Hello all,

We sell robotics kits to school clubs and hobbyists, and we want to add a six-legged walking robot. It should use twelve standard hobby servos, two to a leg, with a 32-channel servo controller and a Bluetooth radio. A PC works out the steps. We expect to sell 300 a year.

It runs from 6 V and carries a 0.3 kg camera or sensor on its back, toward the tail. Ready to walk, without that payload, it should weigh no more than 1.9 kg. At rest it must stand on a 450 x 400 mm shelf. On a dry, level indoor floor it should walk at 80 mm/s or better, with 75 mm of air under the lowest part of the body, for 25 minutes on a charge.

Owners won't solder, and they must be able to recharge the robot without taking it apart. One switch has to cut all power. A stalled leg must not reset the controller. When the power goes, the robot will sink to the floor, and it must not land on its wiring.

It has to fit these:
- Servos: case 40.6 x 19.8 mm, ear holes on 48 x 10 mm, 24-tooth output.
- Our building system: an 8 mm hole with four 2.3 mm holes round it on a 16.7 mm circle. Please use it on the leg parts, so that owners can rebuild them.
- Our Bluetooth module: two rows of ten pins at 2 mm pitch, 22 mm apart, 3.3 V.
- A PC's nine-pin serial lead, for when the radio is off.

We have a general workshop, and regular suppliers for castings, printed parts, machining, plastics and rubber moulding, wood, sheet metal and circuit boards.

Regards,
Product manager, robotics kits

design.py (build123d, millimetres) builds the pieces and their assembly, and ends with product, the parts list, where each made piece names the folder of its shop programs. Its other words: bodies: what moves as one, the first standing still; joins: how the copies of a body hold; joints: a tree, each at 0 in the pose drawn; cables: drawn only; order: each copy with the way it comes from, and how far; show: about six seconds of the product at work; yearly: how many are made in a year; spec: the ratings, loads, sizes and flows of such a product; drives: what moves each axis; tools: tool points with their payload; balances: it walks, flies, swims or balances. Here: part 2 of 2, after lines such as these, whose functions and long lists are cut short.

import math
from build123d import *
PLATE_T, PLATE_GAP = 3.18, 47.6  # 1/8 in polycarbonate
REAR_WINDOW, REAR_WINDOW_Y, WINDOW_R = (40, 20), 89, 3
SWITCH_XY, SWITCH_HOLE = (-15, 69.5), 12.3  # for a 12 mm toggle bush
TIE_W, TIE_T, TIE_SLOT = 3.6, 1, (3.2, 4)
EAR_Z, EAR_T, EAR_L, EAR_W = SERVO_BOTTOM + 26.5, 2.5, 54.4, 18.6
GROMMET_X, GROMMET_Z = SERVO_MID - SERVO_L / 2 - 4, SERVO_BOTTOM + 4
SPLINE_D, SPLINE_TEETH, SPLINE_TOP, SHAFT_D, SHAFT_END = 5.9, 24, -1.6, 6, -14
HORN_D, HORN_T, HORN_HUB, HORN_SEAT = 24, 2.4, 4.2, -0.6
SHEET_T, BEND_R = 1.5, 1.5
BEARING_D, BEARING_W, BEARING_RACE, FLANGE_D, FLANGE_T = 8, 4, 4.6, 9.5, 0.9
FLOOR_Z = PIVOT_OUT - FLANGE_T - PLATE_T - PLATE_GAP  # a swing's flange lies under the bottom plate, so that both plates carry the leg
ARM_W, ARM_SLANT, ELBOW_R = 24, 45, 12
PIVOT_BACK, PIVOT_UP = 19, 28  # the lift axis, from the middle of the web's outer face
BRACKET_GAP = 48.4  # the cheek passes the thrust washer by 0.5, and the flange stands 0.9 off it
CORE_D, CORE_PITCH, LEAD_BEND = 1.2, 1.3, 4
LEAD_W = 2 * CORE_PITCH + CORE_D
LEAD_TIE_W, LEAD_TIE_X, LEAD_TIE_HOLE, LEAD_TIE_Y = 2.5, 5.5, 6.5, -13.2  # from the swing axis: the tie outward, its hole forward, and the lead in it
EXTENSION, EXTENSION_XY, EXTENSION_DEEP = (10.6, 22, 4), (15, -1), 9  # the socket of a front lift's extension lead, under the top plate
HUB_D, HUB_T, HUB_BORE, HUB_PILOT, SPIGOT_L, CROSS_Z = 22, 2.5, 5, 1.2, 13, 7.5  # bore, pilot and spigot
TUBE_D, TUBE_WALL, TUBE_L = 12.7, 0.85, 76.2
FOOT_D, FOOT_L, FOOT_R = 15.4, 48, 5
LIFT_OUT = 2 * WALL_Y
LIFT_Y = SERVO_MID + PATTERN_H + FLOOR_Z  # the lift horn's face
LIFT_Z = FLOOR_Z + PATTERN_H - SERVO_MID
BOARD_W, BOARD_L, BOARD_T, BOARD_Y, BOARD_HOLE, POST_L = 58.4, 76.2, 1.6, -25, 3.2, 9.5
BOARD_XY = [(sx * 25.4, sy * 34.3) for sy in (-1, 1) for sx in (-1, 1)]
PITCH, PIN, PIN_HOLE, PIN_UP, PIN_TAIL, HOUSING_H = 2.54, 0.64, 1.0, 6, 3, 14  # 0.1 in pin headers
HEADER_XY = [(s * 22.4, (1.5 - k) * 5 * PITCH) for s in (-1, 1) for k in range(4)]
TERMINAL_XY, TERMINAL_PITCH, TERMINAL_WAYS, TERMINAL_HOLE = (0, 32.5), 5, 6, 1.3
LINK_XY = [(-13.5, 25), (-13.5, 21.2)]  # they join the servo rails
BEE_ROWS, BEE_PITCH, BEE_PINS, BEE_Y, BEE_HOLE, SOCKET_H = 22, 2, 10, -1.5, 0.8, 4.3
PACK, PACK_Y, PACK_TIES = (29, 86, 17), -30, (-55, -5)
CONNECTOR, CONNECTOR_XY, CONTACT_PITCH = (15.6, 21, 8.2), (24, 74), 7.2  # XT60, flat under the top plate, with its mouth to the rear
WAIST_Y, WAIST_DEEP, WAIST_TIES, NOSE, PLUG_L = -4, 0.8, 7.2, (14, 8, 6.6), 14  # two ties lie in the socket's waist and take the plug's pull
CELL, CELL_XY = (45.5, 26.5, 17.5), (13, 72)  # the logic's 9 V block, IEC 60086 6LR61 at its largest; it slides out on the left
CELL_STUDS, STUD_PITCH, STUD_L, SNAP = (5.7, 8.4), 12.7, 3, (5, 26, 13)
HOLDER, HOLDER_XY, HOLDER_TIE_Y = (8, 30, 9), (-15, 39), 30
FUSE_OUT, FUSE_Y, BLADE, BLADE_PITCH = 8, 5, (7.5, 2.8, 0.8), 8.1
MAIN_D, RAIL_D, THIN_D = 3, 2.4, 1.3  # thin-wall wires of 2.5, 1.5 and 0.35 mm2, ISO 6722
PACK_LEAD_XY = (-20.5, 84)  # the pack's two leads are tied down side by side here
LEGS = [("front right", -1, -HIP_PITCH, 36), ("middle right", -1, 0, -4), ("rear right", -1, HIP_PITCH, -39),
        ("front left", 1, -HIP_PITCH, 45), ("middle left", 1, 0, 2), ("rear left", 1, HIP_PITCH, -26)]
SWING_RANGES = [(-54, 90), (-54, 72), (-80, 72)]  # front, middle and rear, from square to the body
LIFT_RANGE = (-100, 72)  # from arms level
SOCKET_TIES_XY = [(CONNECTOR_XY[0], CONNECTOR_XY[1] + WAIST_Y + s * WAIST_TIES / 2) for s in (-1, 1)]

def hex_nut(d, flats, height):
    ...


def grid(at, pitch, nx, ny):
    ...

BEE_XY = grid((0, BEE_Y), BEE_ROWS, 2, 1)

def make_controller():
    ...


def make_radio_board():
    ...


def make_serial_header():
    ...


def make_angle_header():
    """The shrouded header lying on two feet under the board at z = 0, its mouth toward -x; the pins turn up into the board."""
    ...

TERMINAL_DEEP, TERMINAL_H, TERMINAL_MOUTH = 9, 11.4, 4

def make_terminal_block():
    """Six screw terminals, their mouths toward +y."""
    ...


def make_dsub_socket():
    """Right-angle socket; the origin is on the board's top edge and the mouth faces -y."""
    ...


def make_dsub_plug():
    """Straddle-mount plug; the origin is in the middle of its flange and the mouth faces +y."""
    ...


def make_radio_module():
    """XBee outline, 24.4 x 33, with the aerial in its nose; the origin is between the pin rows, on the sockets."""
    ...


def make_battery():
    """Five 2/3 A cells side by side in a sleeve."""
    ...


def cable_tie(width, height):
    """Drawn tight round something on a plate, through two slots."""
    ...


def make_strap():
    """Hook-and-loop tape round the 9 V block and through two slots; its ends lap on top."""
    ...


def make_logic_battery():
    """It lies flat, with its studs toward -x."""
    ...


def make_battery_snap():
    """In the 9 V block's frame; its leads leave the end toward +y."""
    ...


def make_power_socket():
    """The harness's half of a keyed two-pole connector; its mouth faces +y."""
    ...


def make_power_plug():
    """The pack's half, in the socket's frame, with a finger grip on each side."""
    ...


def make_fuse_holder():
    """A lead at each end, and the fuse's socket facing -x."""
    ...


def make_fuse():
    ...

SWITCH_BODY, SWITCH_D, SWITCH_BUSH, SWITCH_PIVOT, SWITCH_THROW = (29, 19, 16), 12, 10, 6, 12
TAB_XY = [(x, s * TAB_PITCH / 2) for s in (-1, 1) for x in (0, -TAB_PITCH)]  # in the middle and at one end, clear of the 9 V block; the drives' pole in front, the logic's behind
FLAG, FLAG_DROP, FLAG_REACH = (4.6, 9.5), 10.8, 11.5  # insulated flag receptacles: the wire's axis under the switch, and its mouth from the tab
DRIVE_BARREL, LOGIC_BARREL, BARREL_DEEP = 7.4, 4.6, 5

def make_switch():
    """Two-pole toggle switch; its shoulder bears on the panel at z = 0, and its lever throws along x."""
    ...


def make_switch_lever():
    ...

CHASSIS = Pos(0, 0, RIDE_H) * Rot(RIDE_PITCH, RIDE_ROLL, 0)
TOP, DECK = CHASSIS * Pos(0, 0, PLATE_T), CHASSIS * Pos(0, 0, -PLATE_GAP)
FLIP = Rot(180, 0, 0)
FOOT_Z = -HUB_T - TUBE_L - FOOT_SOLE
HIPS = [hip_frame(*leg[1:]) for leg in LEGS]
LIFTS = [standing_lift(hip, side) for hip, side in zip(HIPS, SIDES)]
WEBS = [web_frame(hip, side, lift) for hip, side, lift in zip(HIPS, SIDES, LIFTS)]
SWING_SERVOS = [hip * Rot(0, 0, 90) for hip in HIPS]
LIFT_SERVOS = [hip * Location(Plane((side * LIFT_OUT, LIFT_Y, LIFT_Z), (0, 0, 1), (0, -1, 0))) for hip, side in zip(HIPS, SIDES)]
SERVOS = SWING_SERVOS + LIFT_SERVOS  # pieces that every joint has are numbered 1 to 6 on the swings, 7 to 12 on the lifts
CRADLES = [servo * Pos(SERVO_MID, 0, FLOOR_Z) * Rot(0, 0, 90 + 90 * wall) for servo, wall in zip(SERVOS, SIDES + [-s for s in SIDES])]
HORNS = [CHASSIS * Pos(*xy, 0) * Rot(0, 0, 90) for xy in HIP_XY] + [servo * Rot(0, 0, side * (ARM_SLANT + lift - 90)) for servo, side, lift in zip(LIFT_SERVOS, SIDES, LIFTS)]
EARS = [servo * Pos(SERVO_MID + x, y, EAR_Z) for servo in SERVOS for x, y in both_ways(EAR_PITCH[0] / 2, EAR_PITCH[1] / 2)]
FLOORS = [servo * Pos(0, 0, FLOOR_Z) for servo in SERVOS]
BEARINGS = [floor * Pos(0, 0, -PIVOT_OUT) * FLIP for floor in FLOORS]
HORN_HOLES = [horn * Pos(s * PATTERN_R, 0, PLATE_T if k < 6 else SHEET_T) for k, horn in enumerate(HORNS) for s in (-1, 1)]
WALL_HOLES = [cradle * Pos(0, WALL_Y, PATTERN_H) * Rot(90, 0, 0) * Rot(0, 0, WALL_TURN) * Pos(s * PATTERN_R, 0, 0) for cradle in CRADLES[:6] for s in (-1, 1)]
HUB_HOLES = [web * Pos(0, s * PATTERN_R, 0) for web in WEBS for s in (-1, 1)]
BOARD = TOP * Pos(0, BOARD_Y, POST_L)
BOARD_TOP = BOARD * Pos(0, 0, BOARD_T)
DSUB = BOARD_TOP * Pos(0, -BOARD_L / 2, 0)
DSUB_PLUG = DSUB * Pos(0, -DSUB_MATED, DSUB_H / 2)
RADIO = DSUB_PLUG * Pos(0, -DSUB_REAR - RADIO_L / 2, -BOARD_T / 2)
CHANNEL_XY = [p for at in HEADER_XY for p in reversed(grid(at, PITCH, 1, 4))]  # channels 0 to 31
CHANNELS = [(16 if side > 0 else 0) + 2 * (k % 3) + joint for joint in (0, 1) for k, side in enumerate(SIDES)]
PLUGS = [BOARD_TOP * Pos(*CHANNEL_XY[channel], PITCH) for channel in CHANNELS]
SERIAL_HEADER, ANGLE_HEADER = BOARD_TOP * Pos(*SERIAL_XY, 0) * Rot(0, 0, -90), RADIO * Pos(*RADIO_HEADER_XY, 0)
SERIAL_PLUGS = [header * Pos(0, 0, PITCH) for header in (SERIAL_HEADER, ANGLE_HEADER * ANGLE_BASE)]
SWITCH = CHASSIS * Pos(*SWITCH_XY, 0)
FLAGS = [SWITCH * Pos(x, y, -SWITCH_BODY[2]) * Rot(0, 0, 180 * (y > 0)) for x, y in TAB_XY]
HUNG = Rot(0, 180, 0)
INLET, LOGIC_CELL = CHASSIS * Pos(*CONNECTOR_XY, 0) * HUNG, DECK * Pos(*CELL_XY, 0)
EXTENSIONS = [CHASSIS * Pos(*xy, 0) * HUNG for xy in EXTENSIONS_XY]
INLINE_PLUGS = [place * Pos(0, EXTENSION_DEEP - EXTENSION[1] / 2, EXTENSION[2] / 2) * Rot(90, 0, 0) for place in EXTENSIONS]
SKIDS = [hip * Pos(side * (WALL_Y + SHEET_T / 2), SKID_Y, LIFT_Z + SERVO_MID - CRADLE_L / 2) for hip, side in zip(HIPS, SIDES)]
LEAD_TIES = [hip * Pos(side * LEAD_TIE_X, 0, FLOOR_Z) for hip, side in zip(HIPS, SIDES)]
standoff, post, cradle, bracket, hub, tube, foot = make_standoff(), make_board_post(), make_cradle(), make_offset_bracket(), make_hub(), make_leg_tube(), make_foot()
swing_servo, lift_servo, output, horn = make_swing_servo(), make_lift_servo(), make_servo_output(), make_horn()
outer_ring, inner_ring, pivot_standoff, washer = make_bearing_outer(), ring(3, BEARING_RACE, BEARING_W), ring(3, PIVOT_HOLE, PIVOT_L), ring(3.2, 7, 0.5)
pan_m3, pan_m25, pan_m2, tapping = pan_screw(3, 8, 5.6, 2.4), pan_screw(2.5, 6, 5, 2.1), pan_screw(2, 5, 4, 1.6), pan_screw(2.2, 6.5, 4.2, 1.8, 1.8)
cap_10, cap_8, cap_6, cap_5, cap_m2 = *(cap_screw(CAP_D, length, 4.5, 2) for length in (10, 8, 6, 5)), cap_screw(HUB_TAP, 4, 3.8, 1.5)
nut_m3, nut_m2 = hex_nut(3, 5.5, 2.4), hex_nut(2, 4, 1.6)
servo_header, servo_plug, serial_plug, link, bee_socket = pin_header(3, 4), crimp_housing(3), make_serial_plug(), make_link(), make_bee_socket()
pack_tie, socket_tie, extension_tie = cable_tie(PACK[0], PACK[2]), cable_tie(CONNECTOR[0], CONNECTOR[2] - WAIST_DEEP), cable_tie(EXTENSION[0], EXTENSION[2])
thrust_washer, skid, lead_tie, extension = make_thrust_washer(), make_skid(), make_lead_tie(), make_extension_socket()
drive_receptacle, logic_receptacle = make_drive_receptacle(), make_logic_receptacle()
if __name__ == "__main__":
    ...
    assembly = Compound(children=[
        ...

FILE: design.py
        *[place * Pos(0, 0, -SHEET_T) * FLIP * nut_m2 for place in WALL_HOLES],  # Cradle nut
        *[place * swing_servo for place in SWING_SERVOS],  # Swing servo
        *[place * lift_servo for place in LIFT_SERVOS],  # Lift servo
        *[place * output for place in HORNS[:6]],  # Swing output
        *[place * output for place in HORNS[6:]],  # Lift output
        *[place * horn for place in HORNS],  # Horn
        *[place * Pos(0, 0, HORN_SEAT) * pan_m25 for place in HORNS],  # Horn screw
        *[place * tapping for place in HORN_HOLES],  # Tapping screw
        *[place * Pos(0, 0, EAR_T) * washer for place in EARS],  # Ear washer
        *[place * Pos(0, 0, EAR_T + 0.5) * pan_m3 for place in EARS],  # Ear screw
        *[place * Pos(0, 0, -SHEET_T) * FLIP * nut_m3 for place in EARS],  # Ear nut
        *[place * outer_ring for place in BEARINGS],  # Bearing outer ring
        *[place * Pos(0, 0, -BEARING_W) * inner_ring for place in BEARINGS],  # Bearing inner ring
        *[place * pan_m3 for place in BEARINGS],  # Pivot screw
        *[place * Pos(0, 0, SHEET_T) * FLIP * pivot_standoff for place in FLOORS],  # Pivot standoff
        *[place * FLIP * thrust_washer for place in FLOORS[6:]],  # Thrust washer
        *[place * skid for place in SKIDS],  # Skid
        *[place * lead_tie for place in LEAD_TIES],  # Lead tie
        *[place * bracket for place in WEBS],  # Offset bracket
        *[place * hub for place in WEBS],  # Hub
        *[place * Pos(0, 0, SHEET_T) * cap_m2 for place in HUB_HOLES],  # Hub screw
        *[place * Pos(0, 0, -HUB_T) * tube for place in WEBS],  # Leg tube
        *[place * Pos(TUBE_D / 2, 0, -HUB_T - CROSS_Z) * Rot(0, 90, 0) * cap_6 for place in WEBS],  # Tube screw
        *[place * Pos(0, 0, FOOT_Z) * foot for place in WEBS],  # Foot
        *[BOARD * Pos(*xy, -POST_L) * post for xy in BOARD_XY],  # Board post
        *[BOARD * Pos(*xy, -POST_L - PLATE_T) * FLIP * cap_8 for xy in BOARD_XY],  # Post screw
        *[BOARD_TOP * Pos(*xy, 0) * cap_5 for xy in BOARD_XY],  # Board screw
        BOARD * make_controller(),  # Controller-1
        *[BOARD_TOP * Pos(*xy, 0) * servo_header for xy in HEADER_XY],  # Servo header
        *[BOARD_TOP * Pos(*xy, 0) * link for xy in LINK_XY],  # Link
        SERIAL_HEADER * make_serial_header(),  # Serial header-1
        BOARD_TOP * Pos(*TERMINAL_XY, 0) * make_terminal_block(),  # Terminal block-1
        DSUB * make_dsub_socket(),  # D-sub socket-1
        RADIO * make_radio_board(),  # Radio board-1
        DSUB_PLUG * make_dsub_plug(),  # D-sub plug-1
        *[RADIO * Pos(*xy, BOARD_T) * bee_socket for xy in BEE_XY],  # Module socket
        ANGLE_HEADER * make_angle_header(),  # Angle header-1
        RADIO * Pos(0, BEE_Y, BOARD_T + SOCKET_H) * make_radio_module(),  # Radio module-1
        *[place * servo_plug for place in PLUGS + INLINE_PLUGS],  # Servo plug
        *[place * extension for place in EXTENSIONS],  # Extension socket
        *[place * extension_tie for place in EXTENSIONS],  # Extension tie
        *[place * serial_plug for place in SERIAL_PLUGS],  # Serial plug
        DECK * Pos(0, PACK_Y, 0) * make_battery(),  # Battery-1
        *[DECK * Pos(0, y, 0) * pack_tie for y in PACK_TIES],  # Battery tie
        INLET * make_power_socket(),  # Power socket-1
        INLET * make_power_plug(),  # Power plug-1
        *[CHASSIS * Pos(*xy, 0) * HUNG * socket_tie for xy in SOCKET_TIES_XY],  # Socket tie
        LOGIC_CELL * make_logic_battery(),  # Logic battery-1
        LOGIC_CELL * make_battery_snap(),  # Battery snap-1
        LOGIC_CELL * make_strap(),  # Battery strap-1
        DECK * Pos(*HOLDER_XY, 0) * make_fuse_holder(),  # Fuse holder-1
        DECK * Pos(*HOLDER_XY, 0) * Pos(-FUSE_OUT, FUSE_Y, HOLDER[2] / 2) * make_fuse(),  # Fuse-1
        DECK * Pos(HOLDER_XY[0], HOLDER_TIE_Y, 0) * cable_tie(HOLDER[0], HOLDER[2] + MAIN_D),  # Holder tie-1
        DECK * Pos(*PACK_LEAD_XY, 0) * cable_tie(2 * MAIN_D, MAIN_D),  # Pack lead tie-1
        SWITCH * make_switch(),  # Switch-1
        SWITCH * Pos(0, 0, SWITCH_PIVOT) * Rot(0, -SWITCH_THROW, 0) * make_switch_lever(),  # Switch lever-1
        SWITCH * Pos(0, 0, PLATE_T) * hex_nut(SWITCH_D, 14, 2.4),  # Switch nut-1
        *[place * drive_receptacle for place in FLAGS[:2]],  # Drive receptacle
        *[place * logic_receptacle for place in FLAGS[2:]],  # Logic receptacle
    ])


# ================================================================ product
def spot(place, x=0, y=0, z=0):
    return [round(v, 3) for v in (place * Pos(x, y, z)).position]


def way(place, x, y, z):
    return [round(v, 6) for v in ((place * Pos(x, y, z)).position - place.position).normalized()]


def some(name, group, each=1):
    """The copies of a piece that belong to one leg or joint, counted from 0."""
    return [f"{name}-{each * group + k + 1}" for k in range(each)]


def every(name, count, first=1):
    return [f"{name}-{k}" for k in range(first, first + count)]


def made(folder, material, finish):
    return {"folder": folder, "material": material, "finish": finish}


def bought(name, finish, material, grams, **more):
    return {"bought": name, "finish": finish, "material": material, "grams": grams, **more}


def thread(male, d, pitch, start, end):
    return {"male": male, "d": d, "pitch": pitch, "from": list(start), "to": list(end)}


SWING_SERVO, LIFT_SERVO = "standard hobby servo HS-422, 6 V, 0.40 N m, 0.8 A stall", "standard hobby servo HS-645MG, metal gears, 6 V, 0.94 N m, 2.5 A stall"
BEARING, TOGGLE = "flanged ball bearing F693ZZ 3x8x4", "toggle switch DPST, 30 A at 12 V DC, 12 mm bush, 6.3 mm tabs"
OUTPUT_THREAD = [thread(False, 2.5, 0.45, (0, 0, SPLINE_TOP), (0, 0, SPLINE_TOP - 7))]
BLACK, ANODISED = "black plastic", "black anodised"
pieces = {
    "Bottom plate": made("bottom_plate", "PC", "#26262a plastic"),
    "Top plate": made("top_plate", "PC", "#26262a plastic"),
    "Standoff": made("standoff", "aluminium 6061-T6", "aluminium"),
    "Board post": made("board_post", "aluminium 6061-T6", "aluminium"),
    "Cradle": made("cradle", "aluminium 5052-H32", ANODISED),
    "Offset bracket": made("offset_bracket", "aluminium 5052-H32", ANODISED),
    "Thrust washer": made("thrust_washer", "acetal (POM)", BLACK),
    "Hub": made("hub", "aluminium 6061-T6", "aluminium"),
    "Leg tube": made("leg_tube", "aluminium 6061-T6", "aluminium"),
    "Foot": made("foot", "rubber NBR", "black rubber"),
    "Controller": made("controller", "FR4", "#17803c plastic"),
    "Radio board": made("radio_board", "FR4", "#1c3550 plastic"),
    "Swing servo": bought(SWING_SERVO, BLACK, "PA6", 43),
    "Swing output": bought(SWING_SERVO, "white plastic", "PA6", 2, threads=OUTPUT_THREAD),
    "Lift servo": bought(LIFT_SERVO, BLACK, "PA6", 49),
    "Lift output": bought(LIFT_SERVO, "brass", "brass", 4, threads=OUTPUT_THREAD),
    "Horn": bought("round servo horn 24 mm, 24-tooth spline", "white plastic", "PA6", 1.3),
    "Bearing outer ring": bought(BEARING, "steel", "steel", 0.65),
    "Bearing inner ring": bought(BEARING, "steel", "steel", 0.3),
    # Liquid thread lockers craze polycarbonate, so machine screws come with a nylon locking patch; it is not drawn
    "Chassis screw": {"bought": "ISO4762 M2.5x10", "finish": "blackened steel"},
    "Post screw": {"bought": "ISO4762 M2.5x8", "finish": "blackened steel"},
    "Board screw": {"bought": "ISO4762 M2.5x5", "finish": "blackened steel"},
    "Tube screw": {"bought": "ISO4762 M2.5x6", "finish": "blackened steel"},
    "Hub screw": {"bought": "ISO4762 M2x4", "finish": "blackened steel"},
    "Horn screw": {"bought": "ISO7045 M2.5x6", "finish": "blackened steel"},
    "Tapping screw": {"bought": "TAPPING 2.2x6.5", "finish": "blackened steel"},
    "Cradle screw": {"bought": "ISO7045 M2x5"},
    "Ear screw": {"bought": "ISO7045 M3x8"},
    "Pivot screw": {"bought": "ISO7045 M3x8"},
    "Ear washer": {"bought": "ISO7089 M3"},
    "Ear nut": {"bought": "ISO4032 M3"},
    "Pivot standoff": {"bought": "STANDOFF M3x4"},
    "Cradle nut": {"bought": "ISO4032 M2"},
    "Skid": bought("clip-on edge trim for 1 to 2 mm sheet, rubber with steel core, 6.5 x 9.5, 14 long", "black rubber", "rubber EPDM", 1),
    "Lead tie": bought("cable tie 2.5 x 100", BLACK, "PA6", 0.2),
    "Servo header": bought("pin header connector 3x4, 2.54 mm, 3 A", BLACK, "PBT-GF30", 1),
    "Serial header": bought("shrouded polarised pin header connector 1x4, 2.54 mm", BLACK, "PBT-GF30", 0.8),
    "Angle header": bought("right-angle shrouded polarised pin header connector 1x4, 2.54 mm", BLACK, "PBT-GF30", 0.9),
    "Link": bought("pin header connector 1x2 with shunt, 2.54 mm", BLACK, "PBT-GF30", 0.3),
    "Terminal block": bought("screw terminal block 6-way, 5 mm, 17.5 A", "#5fae6a plastic", "PA6", 7),
    "D-sub socket": bought("D-sub 9 socket connector, right angle", "nickel", "steel", 8),
    "D-sub plug": bought("D-sub 9 plug connector, straddle mount", "nickel", "steel", 5),
    "Module socket": bought("socket strip connector 1x10, 2 mm", BLACK, "PBT-GF30", 0.4),
    "Radio module": bought("Bluetooth serial module, XBee outline, 3.3 V 40 mA", "#2a2c30 plastic", "FR4", 4),
    "Servo plug": bought("servo plug connector 3-way, 2.54 mm, 3 A", BLACK, "PA6", 0.5),
    "Extension socket": bought("socket connector of a servo extension lead 150 mm, 3-way, 2.54 mm, 3 A", BLACK, "PA6", 1),
    "Extension tie": bought("cable tie 3.6 x 100", BLACK, "PA6", 0.4),
    "Serial plug": bought("polarised crimp plug connector 4-way, 2.54 mm", BLACK, "PA6", 0.6),
    "Battery": bought("NiMH battery pack 6 V 1600 mAh, five 2/3 A cells", "#1f9c3e plastic", "steel", 139),
    "Battery tie": bought("cable tie 3.6 x 140", BLACK, "PA6", 0.6),
    "Socket tie": bought("cable tie 3.6 x 100", BLACK, "PA6", 0.4),
    "Power socket": bought("battery connector socket XT60, 2-pole, 30 A", "yellow plastic", "PA6", 4),
    "Power plug": bought("battery connector plug XT60, 2-pole, 30 A", "yellow plastic", "PA6", 4),
    "Logic battery": bought("alkaline battery 9 V 550 mAh, 6LR61", BLACK, "steel", 46),
    "Battery snap": bought("9 V battery snap connector with 150 mm leads", BLACK, "PVC", 2),
    "Battery strap": bought("hook-and-loop strap 12 x 130", "black fabric", "fabric", 1),
    "Fuse holder": bought("in-line mini blade fuse holder, 30 A", BLACK, "PA6", 4),
    "Fuse": bought("mini blade fuse 20 A 32 V", "yellow plastic", "PA6", 0.6),
    "Holder tie": bought("cable tie 3.6 x 100", BLACK, "PA6", 0.4),
    "Pack lead tie": bought("cable tie 3.6 x 100", BLACK, "PA6", 0.4),
    "Drive receptacle": bought("insulated flag receptacle connector 6.3 x 0.8, 2.5 to 6 mm2, 24 A", "yellow plastic", "PA6", 1.8),
    "Logic receptacle": bought("insulated flag receptacle connector 6.3 x 0.8, 0.3 to 1 mm2", "red plastic", "PA6", 1.1),
    "Switch": bought(TOGGLE, "nickel", "brass", 24, threads=[thread(True, SWITCH_D, 0.75, (0, 0, 0), (0, 0, SWITCH_BUSH))]),
    "Switch lever": bought(TOGGLE, "chrome", "brass", 3),
    "Switch nut": bought("panel nut M12x0.75", "nickel", "brass", 1.2, threads=[thread(False, SWITCH_D, 0.75, (0, 0, 0), (0, 0, 2.4))]),
}


def case_hardware(j):
    return [c for name, each in (("Cradle", 1), ("Ear washer", 4), ("Ear screw", 4), ("Ear nut", 4), ("Bearing inner ring", 1), ("Pivot standoff", 1), ("Pivot screw", 1)) for c in some(name, j, each)]


bodies, joints, drives = {"chassis": []}, [], []
for k, (name, side, y, swing) in enumerate(LEGS):
    bodies[f"{name} hip"] = [*case_hardware(k), *case_hardware(k + 6), *some("Swing servo", k), *some("Lift servo", k), *some("Cradle screw", k, 2), *some("Cradle nut", k, 2),
                             *some("Thrust washer", k), *some("Skid", k), *some("Lead tie", k)]
    bodies[f"{name} leg"] = [*(f"{n}-{k + 1}" for n in ("Lift output", "Offset bracket", "Hub", "Leg tube", "Tube screw", "Foot")), *(f"{n}-{k + 7}" for n in ("Horn", "Horn screw", "Bearing outer ring")),
                             *some("Tapping screw", k + 6, 2), *some("Hub screw", k, 2)]
    joints += [{"name": f"{name} swing", "type": "hinge", "on": "chassis", "moves": f"{name} hip", "at": spot(HIPS[k]), "axis": way(CHASSIS, 0, 0, -side), "range": [a - swing for a in SWING_RANGES[k % 3]]},
               {"name": f"{name} lift", "type": "hinge", "on": f"{name} hip", "moves": f"{name} leg", "at": spot(LIFT_SERVOS[k], z=-BRACKET_GAP / 2), "axis": way(LIFT_SERVOS[k], 0, 0, side), "range": [round(a - LIFTS[k]) for a in LIFT_RANGE]}]
    # Peak is the stall torque, and rated a third of it. In walking with the payload, the lone middle foot of a tripod carries 9.6 N
    # at no more than 21 mm from its lift axis: 0.20 N m. The splayed stance is for rest on all six feet, never for a tripod.
    drives += [{"joint": f"{name} swing", "by": [f"Swing servo-{k + 1}", f"Swing output-{k + 1}"], "rated": 0.13, "peak": 0.4, "speed": 375, "brake": False},
               {"joint": f"{name} lift", "by": [f"Lift servo-{k + 1}", f"Lift output-{k + 1}"], "rated": 0.31, "peak": 0.94, "speed": 300, "brake": False}]
bodies["switch lever"] = ["Switch lever-1"]
joints.append({"name": "power", "type": "hinge", "on": "chassis", "moves": "switch lever", "at": spot(SWITCH, z=SWITCH_PIVOT), "axis": way(SWITCH, 0, 1, 0), "range": [0, 2 * SWITCH_THROW], "holds_by": ["Switch lever-1", "Switch-1"]})

TIES, TOP_TIES = [*every("Battery tie", 2), "Holder tie-1", "Pack lead tie-1"], [*every("Socket tie", 2), *every("Extension tie", 2)]
RECEPTACLES = [*every("Drive receptacle", 2), *every("Logic receptacle", 2)]
joins = [*([f"Pivot standoff-{j + 1}", f"Cradle-{j + 1}", "press"] for j in range(12)),
         *([ring, "Bottom plate-1", "press"] for ring in every("Bearing outer ring", 6)),
         *([f"Foot-{k + 1}", f"Leg tube-{k + 1}", "press"] for k in range(6)),
         *([f"Thrust washer-{k + 1}", f"Pivot standoff-{k + 7}", "press"] for k in range(6)),
         *([f"Skid-{k + 1}", f"Cradle-{k + 7}", "clamp"] for k in range(6)),
         *([part, "Controller-1", "solder"] for part in [*every("Servo header", 8), *every("Link", 2), "Serial header-1", "Terminal block-1", "D-sub socket-1"]),
         *([part, "Radio board-1", "solder"] for part in [*every("Module socket", 2), "Angle header-1", "D-sub plug-1"]),
         ["Fuse-1", "Fuse holder-1", "press"], ["Battery snap-1", "Logic battery-1", "press"], *([part, "Switch-1", "press"] for part in RECEPTACLES),
         *([f"Servo plug-{k + 13}", f"Extension socket-{k + 1}", "press"] for k in range(2)),
         *([f"Servo plug-{j + 1}", f"Servo header-{channel // 4 + 1}", "press"] for j, channel in enumerate(CHANNELS)),
         *(["Radio module-1", part, "press"] for part in every("Module socket", 2)),
         ["D-sub plug-1", "D-sub socket-1", "press"], ["Serial plug-1", "Serial header-1", "press"], ["Serial plug-2", "Angle header-1", "press"], ["Power plug-1", "Power socket-1", "press"],
         *([tie, part, "tie"] for tie, part in zip(TIES, ("Battery-1", "Battery-1", "Fuse holder-1"))),
         *([tie, part, "tie"] for tie, part in zip(TOP_TIES, ("Power socket-1", "Power socket-1", *every("Extension socket", 2)))),
         *([tie, "Bottom plate-1", "linked"] for tie in TIES), *([tie, "Top plate-1", "linked"] for tie in TOP_TIES),  # each tie runs through two slots
         *([f"Lead tie-{k + 1}", f"Cradle-{k + 1}", "linked"] for k in range(6)),
         *(["Battery strap-1", part, "tie"] for part in ("Logic battery-1", "Bottom plate-1"))]


def put(copies, place=None, towards=(0, 0, 1), travel=15):
    return {"put": copies, "from": way(place, *towards), "travel": travel} if place else {"put": copies}


def put_by(copies, place, *moves):
    return {"put": copies, "path": [[round(v, 3) for v in (place * Pos(*move)).position - place.position] for move in moves]}


def servo_steps(j, kind, k):
    """The servo slides in between the tabs from the cradle's open side, up to the dimples. An open spanner holds each ear's nut from the cradle's end; then the horn goes on."""
    servo = SERVOS[j]
    return [put([f"{kind} servo-{k + 1}", f"{kind} output-{k + 1}"], CRADLES[j], (0, -1, 0), 30),
            put(some("Ear washer", j, 4), servo), put(some("Ear screw", j, 4), servo), put_by(some("Ear nut", j, 4), CRADLES[j], (0, 0, -4), (0, -30, 0)),
            put(some("Horn", j), servo)]


def rings(j):
    return some("Bearing outer ring", j) + some("Bearing inner ring", j)


def leg_steps(k):
    """The lift's lead is laid against its cradle's wall, and its tie threaded through the other cradle's floor, before the servos slide in."""
    name, web, lift = LEGS[k][0], WEBS[k], SERVOS[k + 6]
    shin = [put(some("Offset bracket", k)), put(some("Hub", k), web, BELOW), put(some("Hub screw", k, 2), web),
            put(some("Leg tube", k), web, BELOW, 20), put(some("Tube screw", k), web, (1, 0, 0)), put(some("Foot", k), web, BELOW, 50)]
    cradles = [{"group": f"{name} {kind} cradle", "steps": [put(some("Cradle", j)), put(some("Pivot standoff", j), CRADLES[j], travel=35)]} for kind, j in (("swing", k), ("lift", k + 6))]
    block = [put([f"@{name} swing cradle"]), put([f"@{name} lift cradle"], CRADLES[k], (0, 1, 0)),
             put(some("Cradle screw", k, 2), CRADLES[k], (0, -1, 0), 30), put(some("Cradle nut", k, 2), CRADLES[k], (0, 1, 0), 30),
             *servo_steps(k, "Swing", k), *servo_steps(k + 6, "Lift", k),
             {"put": some("Lead tie", k), "in_place": "tied"}, put(some("Skid", k), HIPS[k], BELOW), put(some("Thrust washer", k), lift, BELOW),
             put([f"@{name} shin"], CRADLES[k + 6], (0, -1, 0), 50), put(some("Horn screw", k + 6) + some("Tapping screw", k + 6, 2), lift),
             put(rings(k + 6), lift, BELOW), put(some("Pivot screw", k + 6), lift, BELOW)]
    return [{"group": f"{name} shin", "steps": shin}, *cradles, {"group": f"{name} limb", "steps": block}]


def hip_steps(k):
    """A whole leg is stood on its bearing in the bottom plate, and screwed to it from below."""
    return [put([f"@{LEGS[k][0]} limb"], DECK, travel=60), put(some("Pivot screw", k), DECK, BELOW)]


BELOW = (0, 0, -1)
order = [*(group for k in range(6) for group in leg_steps(k)),
         {"group": "top deck", "steps": [put(["Top plate-1"]), put(every("Board post", 4), TOP), put(every("Post screw", 4), TOP, BELOW),
                                         put(["Switch-1", "Switch lever-1"], TOP, BELOW, 30), put(["Switch nut-1"], TOP, travel=30), put(RECEPTACLES, TOP, BELOW),
                                         put(["Power socket-1", *every("Extension socket", 2)], TOP, BELOW), {"put": TOP_TIES, "in_place": "tied"}]},
         {"group": "controller", "steps": [put(["Controller-1"]), put([*every("Servo header", 8), *every("Link", 2), "Serial header-1", "Terminal block-1", "D-sub socket-1"], BOARD)]},
         {"group": "radio", "steps": [put(["Radio board-1"]), put(["D-sub plug-1"], RADIO, (0, 1, 0)), put(every("Module socket", 2), RADIO), put(["Angle header-1"], RADIO, BELOW),
                                      put(["Radio module-1"], RADIO), put(["Serial plug-2"], RADIO, (-1, 0, 0), 20)]},
         {"group": "logic cell", "steps": [put(["Logic battery-1"]), put(["Battery snap-1"], DECK, (-1, 0, 0))]},
         put(["Bottom plate-1"]), *(put(rings(k), DECK, BELOW) for k in range(6)), put(every("Standoff", 8), DECK), put(every("Chassis screw", 8), DECK, BELOW),
         put(["Battery-1", "Fuse holder-1"], DECK, travel=55), {"put": TIES, "in_place": "tied"},
         *(move for k in range(6) for move in hip_steps(k)),
         put(["@top deck"], TOP, travel=30), put(every("Chassis screw", 8, 9), TOP), put(every("Horn screw", 6) + every("Tapping screw", 12), TOP),
         put(["@controller"], TOP), put(every("Board screw", 4), TOP, travel=20), put(["@radio"], TOP, (0, -1, 0)), put(["Serial plug-1"], TOP, travel=20),
         put(every("Servo plug", 6), TOP, travel=20), put(every("Servo plug", 6, 7), TOP, travel=20), put(["Fuse-1"], DECK, (-1, 0, 0), 20),
         *(put_by([f"Servo plug-{k + 13}"], CHASSIS, (0, -25, 0), (0, 0, -15), (side * 30, 0, 0)) for k, side in enumerate((-1, 1))),
         put(["@logic cell"], DECK, (1, 0, 0), 60), {"put": ["Battery strap-1"], "in_place": "tied"}, put(["Power plug-1"], DECK, (0, 1, 0), 60)]


def stops(body, place, side, *marks):
    """Stops of a route in one body. A mark is x, y, z; then, where they are set, the heading there and the way across the cores. Side mirrors x."""
    return [(body, spot(place, side * x, y, z), *(way(place, side * u, v, w) for u, v, w in ways)) for x, y, z, *ways in marks]


def cores(route, d, finishes, plugs=()):
    """Wires side by side along a route. At the stops numbered in plugs they keep the contacts' pitch; elsewhere they lie together.
    They twist evenly between the stops that say which way they lie."""
    points = [Vector(stop[1]) for stop in route]
    ahead = [Vector(stop[2]) if len(stop) > 2 else ((points[n] - points[n - 1]).normalized() + (points[n + 1] - points[n]).normalized()).normalized() for n, stop in enumerate(route)]
    plugs, across, since = [n % len(route) for n in plugs], [Vector(route[0][3]) if len(finishes) > 1 else Vector()], 0
    for n, (last, now) in enumerate(zip(ahead, ahead[1:]), 1):
        across.append(across[-1] - (last + now) * (across[-1].dot(now) / (1 + last.dot(now))))
        if len(route[n]) > 3:
            twist = math.degrees(math.atan2(across[n].cross(Vector(route[n][3])).dot(now), across[n].dot(Vector(route[n][3]))))
            across[since:] = [across[k].rotate(Axis((0, 0, 0), ahead[k]), twist * (k - since) / (n - since)) for k in range(since, n + 1)]
            since = n
    pitches = [PITCH if n in plugs else d + CORE_PITCH - CORE_D for n in range(len(route))]
    return [{"d": d, "finish": finish, "through": [[stop[0], [round(v, 2) for v in p + s * pitch * (k - (len(finishes) - 1) / 2)], [round(v, 3) for v in h]]
                                                   for stop, p, s, pitch, h in zip(route, points, across, pitches, ahead)]} for k, finish in enumerate(finishes)]


BACK, FORE, RISE, FALL, OUT = (0, 1, 0), (0, -1, 0), (0, 0, 1), (0, 0, -1), (1, 0, 0)
RED = "red plastic"
SERVO_CORES = ("yellow plastic", RED, BLACK)

# Servo leads on the left side; the right is its mirror image. Each runs between the plates to its hip, and spans the joint there standing on edge.
# The rear ones pass between the standoff and the switch or socket. A lead's spare length lies between the plates and is not drawn
SWING_LANES = [[(8, 20, -10), (9, -10, -13), (14, -53, -11, (0.5, -1, 0.25), RISE)],
               [(11, 28, -12), (26, 4, -14, (1, -0.45, -0.6), RISE)],
               [(19, 53, -11, (1, 0.6, -0.2), RISE), (34, 63, -8), (39, 77, -6, (0.15, 1, -0.6), RISE)]]
LIFT_LANES = [[(14, -55, -17), (14, -94, -18, (0.5, -1, 0.1), RISE)],
              [(15, 33, -10), (15, 15, -17), (16, -9, -25, (1, -0.9, -0.6), RISE)],
              [(22, 51, -13), (29, 58, -20, (0.7, 1, -0.25), RISE), (35, 76, -23, (0.4, 1, 0.3), RISE)]]
# In the hip's frame. A swing's lead comes down in front of its servo, into the grommet.
SWING_TURN = [(-6, -22, -32, (0.9, 0, -1), RISE), (0, GROMMET_X, GROMMET_Z, BACK, OUT)]
FRONT_TURN = [(-15, -2, -17, (0.25, -0.65, -1), RISE), (-5, -23, -30), SWING_TURN[-1]]
# A lift's lead stays above the bottom plate until it is tied to the swing cradle. It then passes through that cradle's notch, and goes down in the gap
# between the lift cradle's wall and the servo, on the outer side of the hip, where the plate never comes. Its bend into the grommet lies 3.6 above the skid's sole
LEAD_TIE_Z, LEAD_TURN = FLOOR_Z + LEAD_W / 2, 20
LIFT_GROMMET, LEAD_WAY = Vector(LIFT_OUT, LIFT_Y - GROMMET_Z, LIFT_Z + GROMMET_X), Vector(BACK).rotate(Axis.Z, -LEAD_TURN)
LEAD_FLAT = LEAD_WAY.cross(Vector(RISE))
LEAD_RADII = [Vector(FALL).rotate(Axis((0, 0, 0), LEAD_FLAT), angle) for angle in (0, 30, 60, 90)]
LIFT_TURN = [(-3, -18, LEAD_TIE_Z, (0.6, 1, -0.3), RISE), *((LEAD_TIE_X + s * LEAD_TIE_W / 2, LEAD_TIE_Y, LEAD_TIE_Z, OUT, RISE) for s in (-1, 1)),
             (13.5, -12.4, -44.1, (1, 0.6, -0.1)), (16, -8.5, -45, (0.1, 1, -0.2), RISE), (16.4, 0.5, -50, (0.1, 1, -1.3), (0, 1.3, 1)), (20.5, 7.5, -54, (0.5, 1, -0.5)),
             *((*(LIFT_GROMMET + (radius - LEAD_WAY) * LEAD_BEND), LEAD_FLAT.cross(radius), -LEAD_FLAT) for radius in LEAD_RADII)]

def servo_lead(j):
    """From its plug over a loop, down through the window, along between the plates, and round the hip to the servo. A front lift's has an extension."""
    (name, side, _, _), row, lift = LEGS[j % 6], j % 3, j // 6
    x, drop, rise = 8 + 7 * lift, 32 + 7 * row, 4.5 * row + 2.2 * lift
    plug_y, fan = BOARD_Y + CHANNEL_XY[CHANNELS[j]][1], (side < 0) * (9 - 2 * row if lift else -2 - 2 * row)
    loop = [*stops("chassis", PLUGS[j], side, (0, 0, HOUSING_H, RISE, OUT)),
            *stops("chassis", CHASSIS, side, (20 + fan / 3, plug_y + 7, 38 + rise), (x + 3 + fan, drop - 16, 40 + rise), (x + fan, drop, 24 + rise), (x, drop, 0, FALL, OUT))]
    onward = [*stops("chassis", CHASSIS, side, *(SWING_LANES, LIFT_LANES)[lift][row]), *stops(f"{name} hip", HIPS[j % 6], side, *(LIFT_TURN if lift else SWING_TURN if row else FRONT_TURN))]
    if row or not lift:
        return cores(loop + onward, CORE_D, SERVO_CORES, [0])
    (x, y), z, half = EXTENSION_XY, -EXTENSION[2] / 2, EXTENSION[1] / 2
    socket, plug = (stops("chassis", CHASSIS, side, *marks) for marks in ([(x, drop - 8, -7), (x, y + half, z, FORE, OUT)], [(x, y - half + EXTENSION_DEEP - HOUSING_H, z, FORE, OUT)]))
    return cores(loop + socket, CORE_D, SERVO_CORES, [0, -1]) + cores(plug + onward, CORE_D, SERVO_CORES, [0])


def wire(d, finish, *marks):
    return cores(stops("chassis", CHASSIS, 1, *marks), d, [finish])[0]


# Supply rails
#   Pack 6 V through a 20 A fuse at the pack, a 30 A connector and the first pole of the 30 A toggle switch, in 2.5 mm2 wire; 2 to 3 A in walking,
#        and 19.8 A if all twelve servos stall at 6 V. The fuse guards all but the first 13 mm of the plus lead against a short, and opens from 27 A.
#        The pack's leads are tied down and stay between the plates. Their plug is pulled there, and drawn up through the rear window for the charger.
#   VS1  6 V from the switch to terminal 1 and back from terminal 2, in 1.5 mm2 wire; right legs, 9.9 A at most
#   VS2  6 V from the switch to terminal 5 and back from terminal 6, likewise; left legs, 9.9 A at most. Two links even out VS1 and VS2.
#   VL   9 V from its own block through the switch's second pole to terminal 3, and back from terminal 4; controller and radio, 0.1 A, about 4 hours.
#        A diode from VL and one from VS1 feed the 5 V regulator, so the pack takes over when the block is flat.
#   3V3  from the 5 V wire of the polarised serial lead through the radio board's regulator; radio module, 40 mA
#   The harness is crimped and fitted to the top plate on the bench. The decks part at the pack's plug, the 9 V snap and the servo plugs.
# Drives: each servo has its own driver and potentiometer, and one three-core lead of 22 AWG (pulse, plus, minus), 300 long; the front lifts' have an extension of 150.
#   Plus is the middle core, so a plug turned round does no harm.
#   Channels 0 to 5: swing (0.8 A) and lift (2.5 A) of the front, middle and rear right leg; 16 to 21: the same on the left.
# There are no brakes or fans, and no sensors outside the servos. The toggle switch is the stop: it cuts the plus leads of all drives and of the logic.
PACK_END = (2 * MAIN_D - PACK[0]) / 2, PACK_Y + PACK[1] / 2 - 1
HOLDER_ENDS = [(x, y, HOLDER[2] / 2 - PLATE_GAP) for x, y in grid(HOLDER_XY, HOLDER[1], 1, 2)]
PLUS_Z, MINUS_Z = HOLDER_ENDS[0][2], HOLDER[2] + MAIN_D / 2 - PLATE_GAP  # the minus lead lies on the holder, under its tie
PLUS_TIED, MINUS_TIED = ([(PACK_LEAD_XY[0] + s * MAIN_D / 2, y, MAIN_D / 2 - PLATE_GAP, BACK) for _, y in grid(PACK_LEAD_XY, TIE_W, 1, 2)] for s in (-1, 1))
(MINUS_X, PLUS_X), CONTACT_Z = (x for x, _ in grid(CONNECTOR_XY, CONTACT_PITCH, 2, 1)), -CONNECTOR[2] / 2
SOCKET_END, PLUG_END = CONNECTOR_XY[1] - CONNECTOR[1] / 2, CONNECTOR_XY[1] + CONNECTOR[1] / 2 + PLUG_L
DRIVES_IN, DRIVES_OUT, LOGIC_OUT, LOGIC_IN = (Vector(SWITCH_XY[0] + x, SWITCH_XY[1] + y + math.copysign(FLAG_REACH, y), -SWITCH_BODY[2] - FLAG_DROP) for x, y in TAB_XY)
SNAP_ENDS = [(CELL_XY[0] - (CELL[0] + SNAP[0]) / 2, CELL_XY[1] + SNAP[1] / 2, (CELL[2] + s * THIN_D) / 2 + s * 0.1 - PLATE_GAP, BACK) for s in (1, -1)]
TERMINALS = [[(x, y + BOARD_Y + out, PLATE_T + POST_L + BOARD_T + TERMINAL_MOUTH, FORE) for out in (TERMINAL_DEEP / 2, 0)] for x, y in grid(TERMINAL_XY, TERMINAL_PITCH, TERMINAL_WAYS, 1)]
PAIR = (RAIL_D + 0.1) / 2  # two rail wires share a barrel or a solder cup


def crimped(mouth, x=0):
    """From the floor of a receptacle's barrel to its mouth."""
    out = math.copysign(1, mouth.Y - SWITCH_XY[1])
    return [(mouth.X + x, mouth.Y - out * deep, mouth.Z, (0, out, 0)) for deep in (BARREL_DEEP, 0)]


cables = [*(core for j in range(12) for core in servo_lead(j)),
          wire(MAIN_D, RED, (*PACK_END, PLUS_Z, (-0.6, 1, 0)), (*HOLDER_ENDS[0], BACK)),
          wire(MAIN_D, RED, (*HOLDER_ENDS[1], BACK), (-22, 71, -44), *PLUS_TIED, (-17, 105, -32), (5, 115, -17), (20, 112, -7), (PLUS_X, PLUG_END, CONTACT_Z, FORE)),
          wire(MAIN_D, BLACK, (*PACK_END, MINUS_Z, (-0.6, 1, 0)), *((HOLDER_XY[0], y, MINUS_Z, BACK) for y in (HOLDER_TIE_Y - TIE_W, HOLDER_XY[1] + FUSE_Y)), (-17, 60, -37),
               *MINUS_TIED, (-5, 107, -25), (6, 113, -13), (16, 109, -6), (MINUS_X, PLUG_END, CONTACT_Z, FORE)),
          wire(MAIN_D, RED, *crimped(DRIVES_IN), (-13, 43, -23), (-7, 39, -14), (5, 48, -4), (24, 55, -4), (PLUS_X, SOCKET_END, CONTACT_Z, BACK)),
          wire(RAIL_D, RED, *crimped(DRIVES_OUT, -PAIR), (-22, 41, -22), (-8, 32, -14), (-4, 27, -3), (-11, 21, 14), *TERMINALS[0]),
          wire(RAIL_D, RED, *crimped(DRIVES_OUT, PAIR), (-17, 40, -23), (-4, 33, -12), (0, 26, 1), (6, 20, 15), *TERMINALS[4]),
          wire(RAIL_D, BLACK, (MINUS_X - PAIR, SOCKET_END, CONTACT_Z, FORE), (17, 57, -4), (-1, 47, -4), (-4, 33, 2), (-6, 21, 15), *TERMINALS[1]),
          wire(RAIL_D, BLACK, (MINUS_X + PAIR, SOCKET_END, CONTACT_Z, FORE), (20, 57, -3), (4, 46, 2), (2, 31, 3), (11, 18, 17), *TERMINALS[5]),
          # the snap's leads make a loop behind the 9 V block, so that they follow it out
          wire(THIN_D, RED, *crimped(LOGIC_IN), (-14, 96, -22), (12, 97, -20), (15, 94, -29), (3, 94, -35), (*SNAP_ENDS[0][:3], FORE)),
          wire(THIN_D, RED, *crimped(LOGIC_OUT), (-8, 94, -24), (0, 85, -20), (1, 76, -19), (1, 43, -9), (0, 34, -1), (-1, 22, 13), *TERMINALS[2]),
          wire(THIN_D, BLACK, SNAP_ENDS[1], (11, 94, -37), (15, 85, -23), (11, 70, -19), (3, 43, -10), (-1, 32, -3), (1, 22, 11), *TERMINALS[3])]
JUMPER_WAY = [(3, -34, 38), (-8, -37, 36), (-18, -50, 30), (-26, -66, 23), (-24, -80, 18)]
cables += cores([*stops("chassis", SERIAL_PLUGS[0], 1, (0, 0, HOUSING_H, RISE, OUT)), *stops("chassis", CHASSIS, 1, *JUMPER_WAY), *stops("chassis", SERIAL_PLUGS[1], 1, (0, 0, HOUSING_H, FALL, OUT))],
                1.1, ("#58bf9a plastic", "#2f86b8 plastic", "#2fa39a plastic", "#2f86b8 plastic"), [0, -1])

# It walks with the tubes nearly upright. Swing and lift together draw a standing foot back along a straight line, so that it does not scrub.
TRIPODS, HALF_CYCLES, BEAT = ((0, 2, 4), (1, 3, 5)), 6, 0.1
TREADS = [(40, 0), (40, 8), (34, 8)]  # front, middle and rear: the middle of a foot's stride, outward and back from its swing axis
STRIDE, STEP_UP, TUCK = 40, 24, 3  # a foot lands a little inside its line, where the rubber does not drag on its way down
UPRIGHT, LEG_BACK, LEG_DOWN = -ARM_SLANT, LIFT_Y + BRACKET_GAP / 2, PIVOT_UP - FOOT_Z - FOOT_R


def foot_at(k, back, up=0, tuck=0):
    """The swing and lift that put a foot on its line, at -1 in front to 1 behind; then raised by so many degrees."""
    x, y = TREADS[k % 3][0] - tuck, TREADS[k % 3][1] + back * STRIDE / 2
    out = math.sqrt(x * x + y * y - LEG_BACK ** 2)
    swing = math.degrees(math.atan2(LEG_BACK, out) - math.atan2(y, x))
    lean = math.degrees(math.asin((out - LIFT_OUT) / math.hypot(PIVOT_BACK, LEG_DOWN)) - math.atan2(PIVOT_BACK, LEG_DOWN))
    return leg_at(k, swing, UPRIGHT + lean + up)


def leg_at(k, swing, lift):
    return {f"{LEGS[k][0]} swing": round(swing - LEGS[k][3], 1), f"{LEGS[k][0]} lift": round(lift - LIFTS[k], 1)}


def beat(legs, seconds=BEAT, steady=False):
    return {"move": {joint: angle for leg in legs for joint, angle in leg.items()}, "seconds": seconds, "steady": steady}


def half_cycle(flying, standing):
    """One tripod rises, swings forward and lands, while the other carries the body on."""
    return [beat([foot_at(k, *flight) for k in flying] + [foot_at(k, back) for k in standing], steady=True)
            for flight, back in (((1, STEP_UP), -0.5), ((0, STEP_UP), 0), ((-1, STEP_UP), 0.5), ((-1, 0, TUCK), 1))]


def stand(legs, up=0):
    return [leg_at(k, LEGS[k][3], UPRIGHT + up) for k in legs]


show = [{"move": {"power": 2 * SWITCH_THROW}, "seconds": 0.2}, beat(stand(range(6)), 0.8),
        beat([foot_at(k, -1, STEP_UP) for k in TRIPODS[1]], 0.25), beat([foot_at(k, -1, 0, TUCK) for k in TRIPODS[1]], 0.2),
        *(move for n in range(HALF_CYCLES) for move in half_cycle(TRIPODS[n % 2], TRIPODS[1 - n % 2])),
        *(beat(stand(legs, up), 0.25) for legs in TRIPODS for up in (STEP_UP, 0)),
        beat(stand([0], LIFT_RANGE[1] - UPRIGHT - 1), 0.7), beat(stand([0]), 0.7),
        beat([leg_at(k, LEGS[k][3], LIFTS[k]) for k in range(6)], 0.8)]

PAYLOAD, FOOT_LOAD = 0.3, 10
product = {"name": "Twelve-servo hexapod kit", "yearly": 300, "pieces": pieces, "bodies": bodies, "joins": joins, "joints": joints, "drives": drives,
           "tools": [{"on": "Top plate-1", "at": spot(TOP, y=REAR_WINDOW_Y + REAR_WINDOW[1]), "payload_kg": PAYLOAD}],
           "balances": True, "cables": cables, "order": order, "show": show,
           "spec": {"grams": 1685, "volts": 6,
                    "loads": [{"on": "Foot-2", "newtons": FOOT_LOAD, "way": [0, 0, 1], "at": spot(WEBS[1], z=FOOT_Z)}]}}
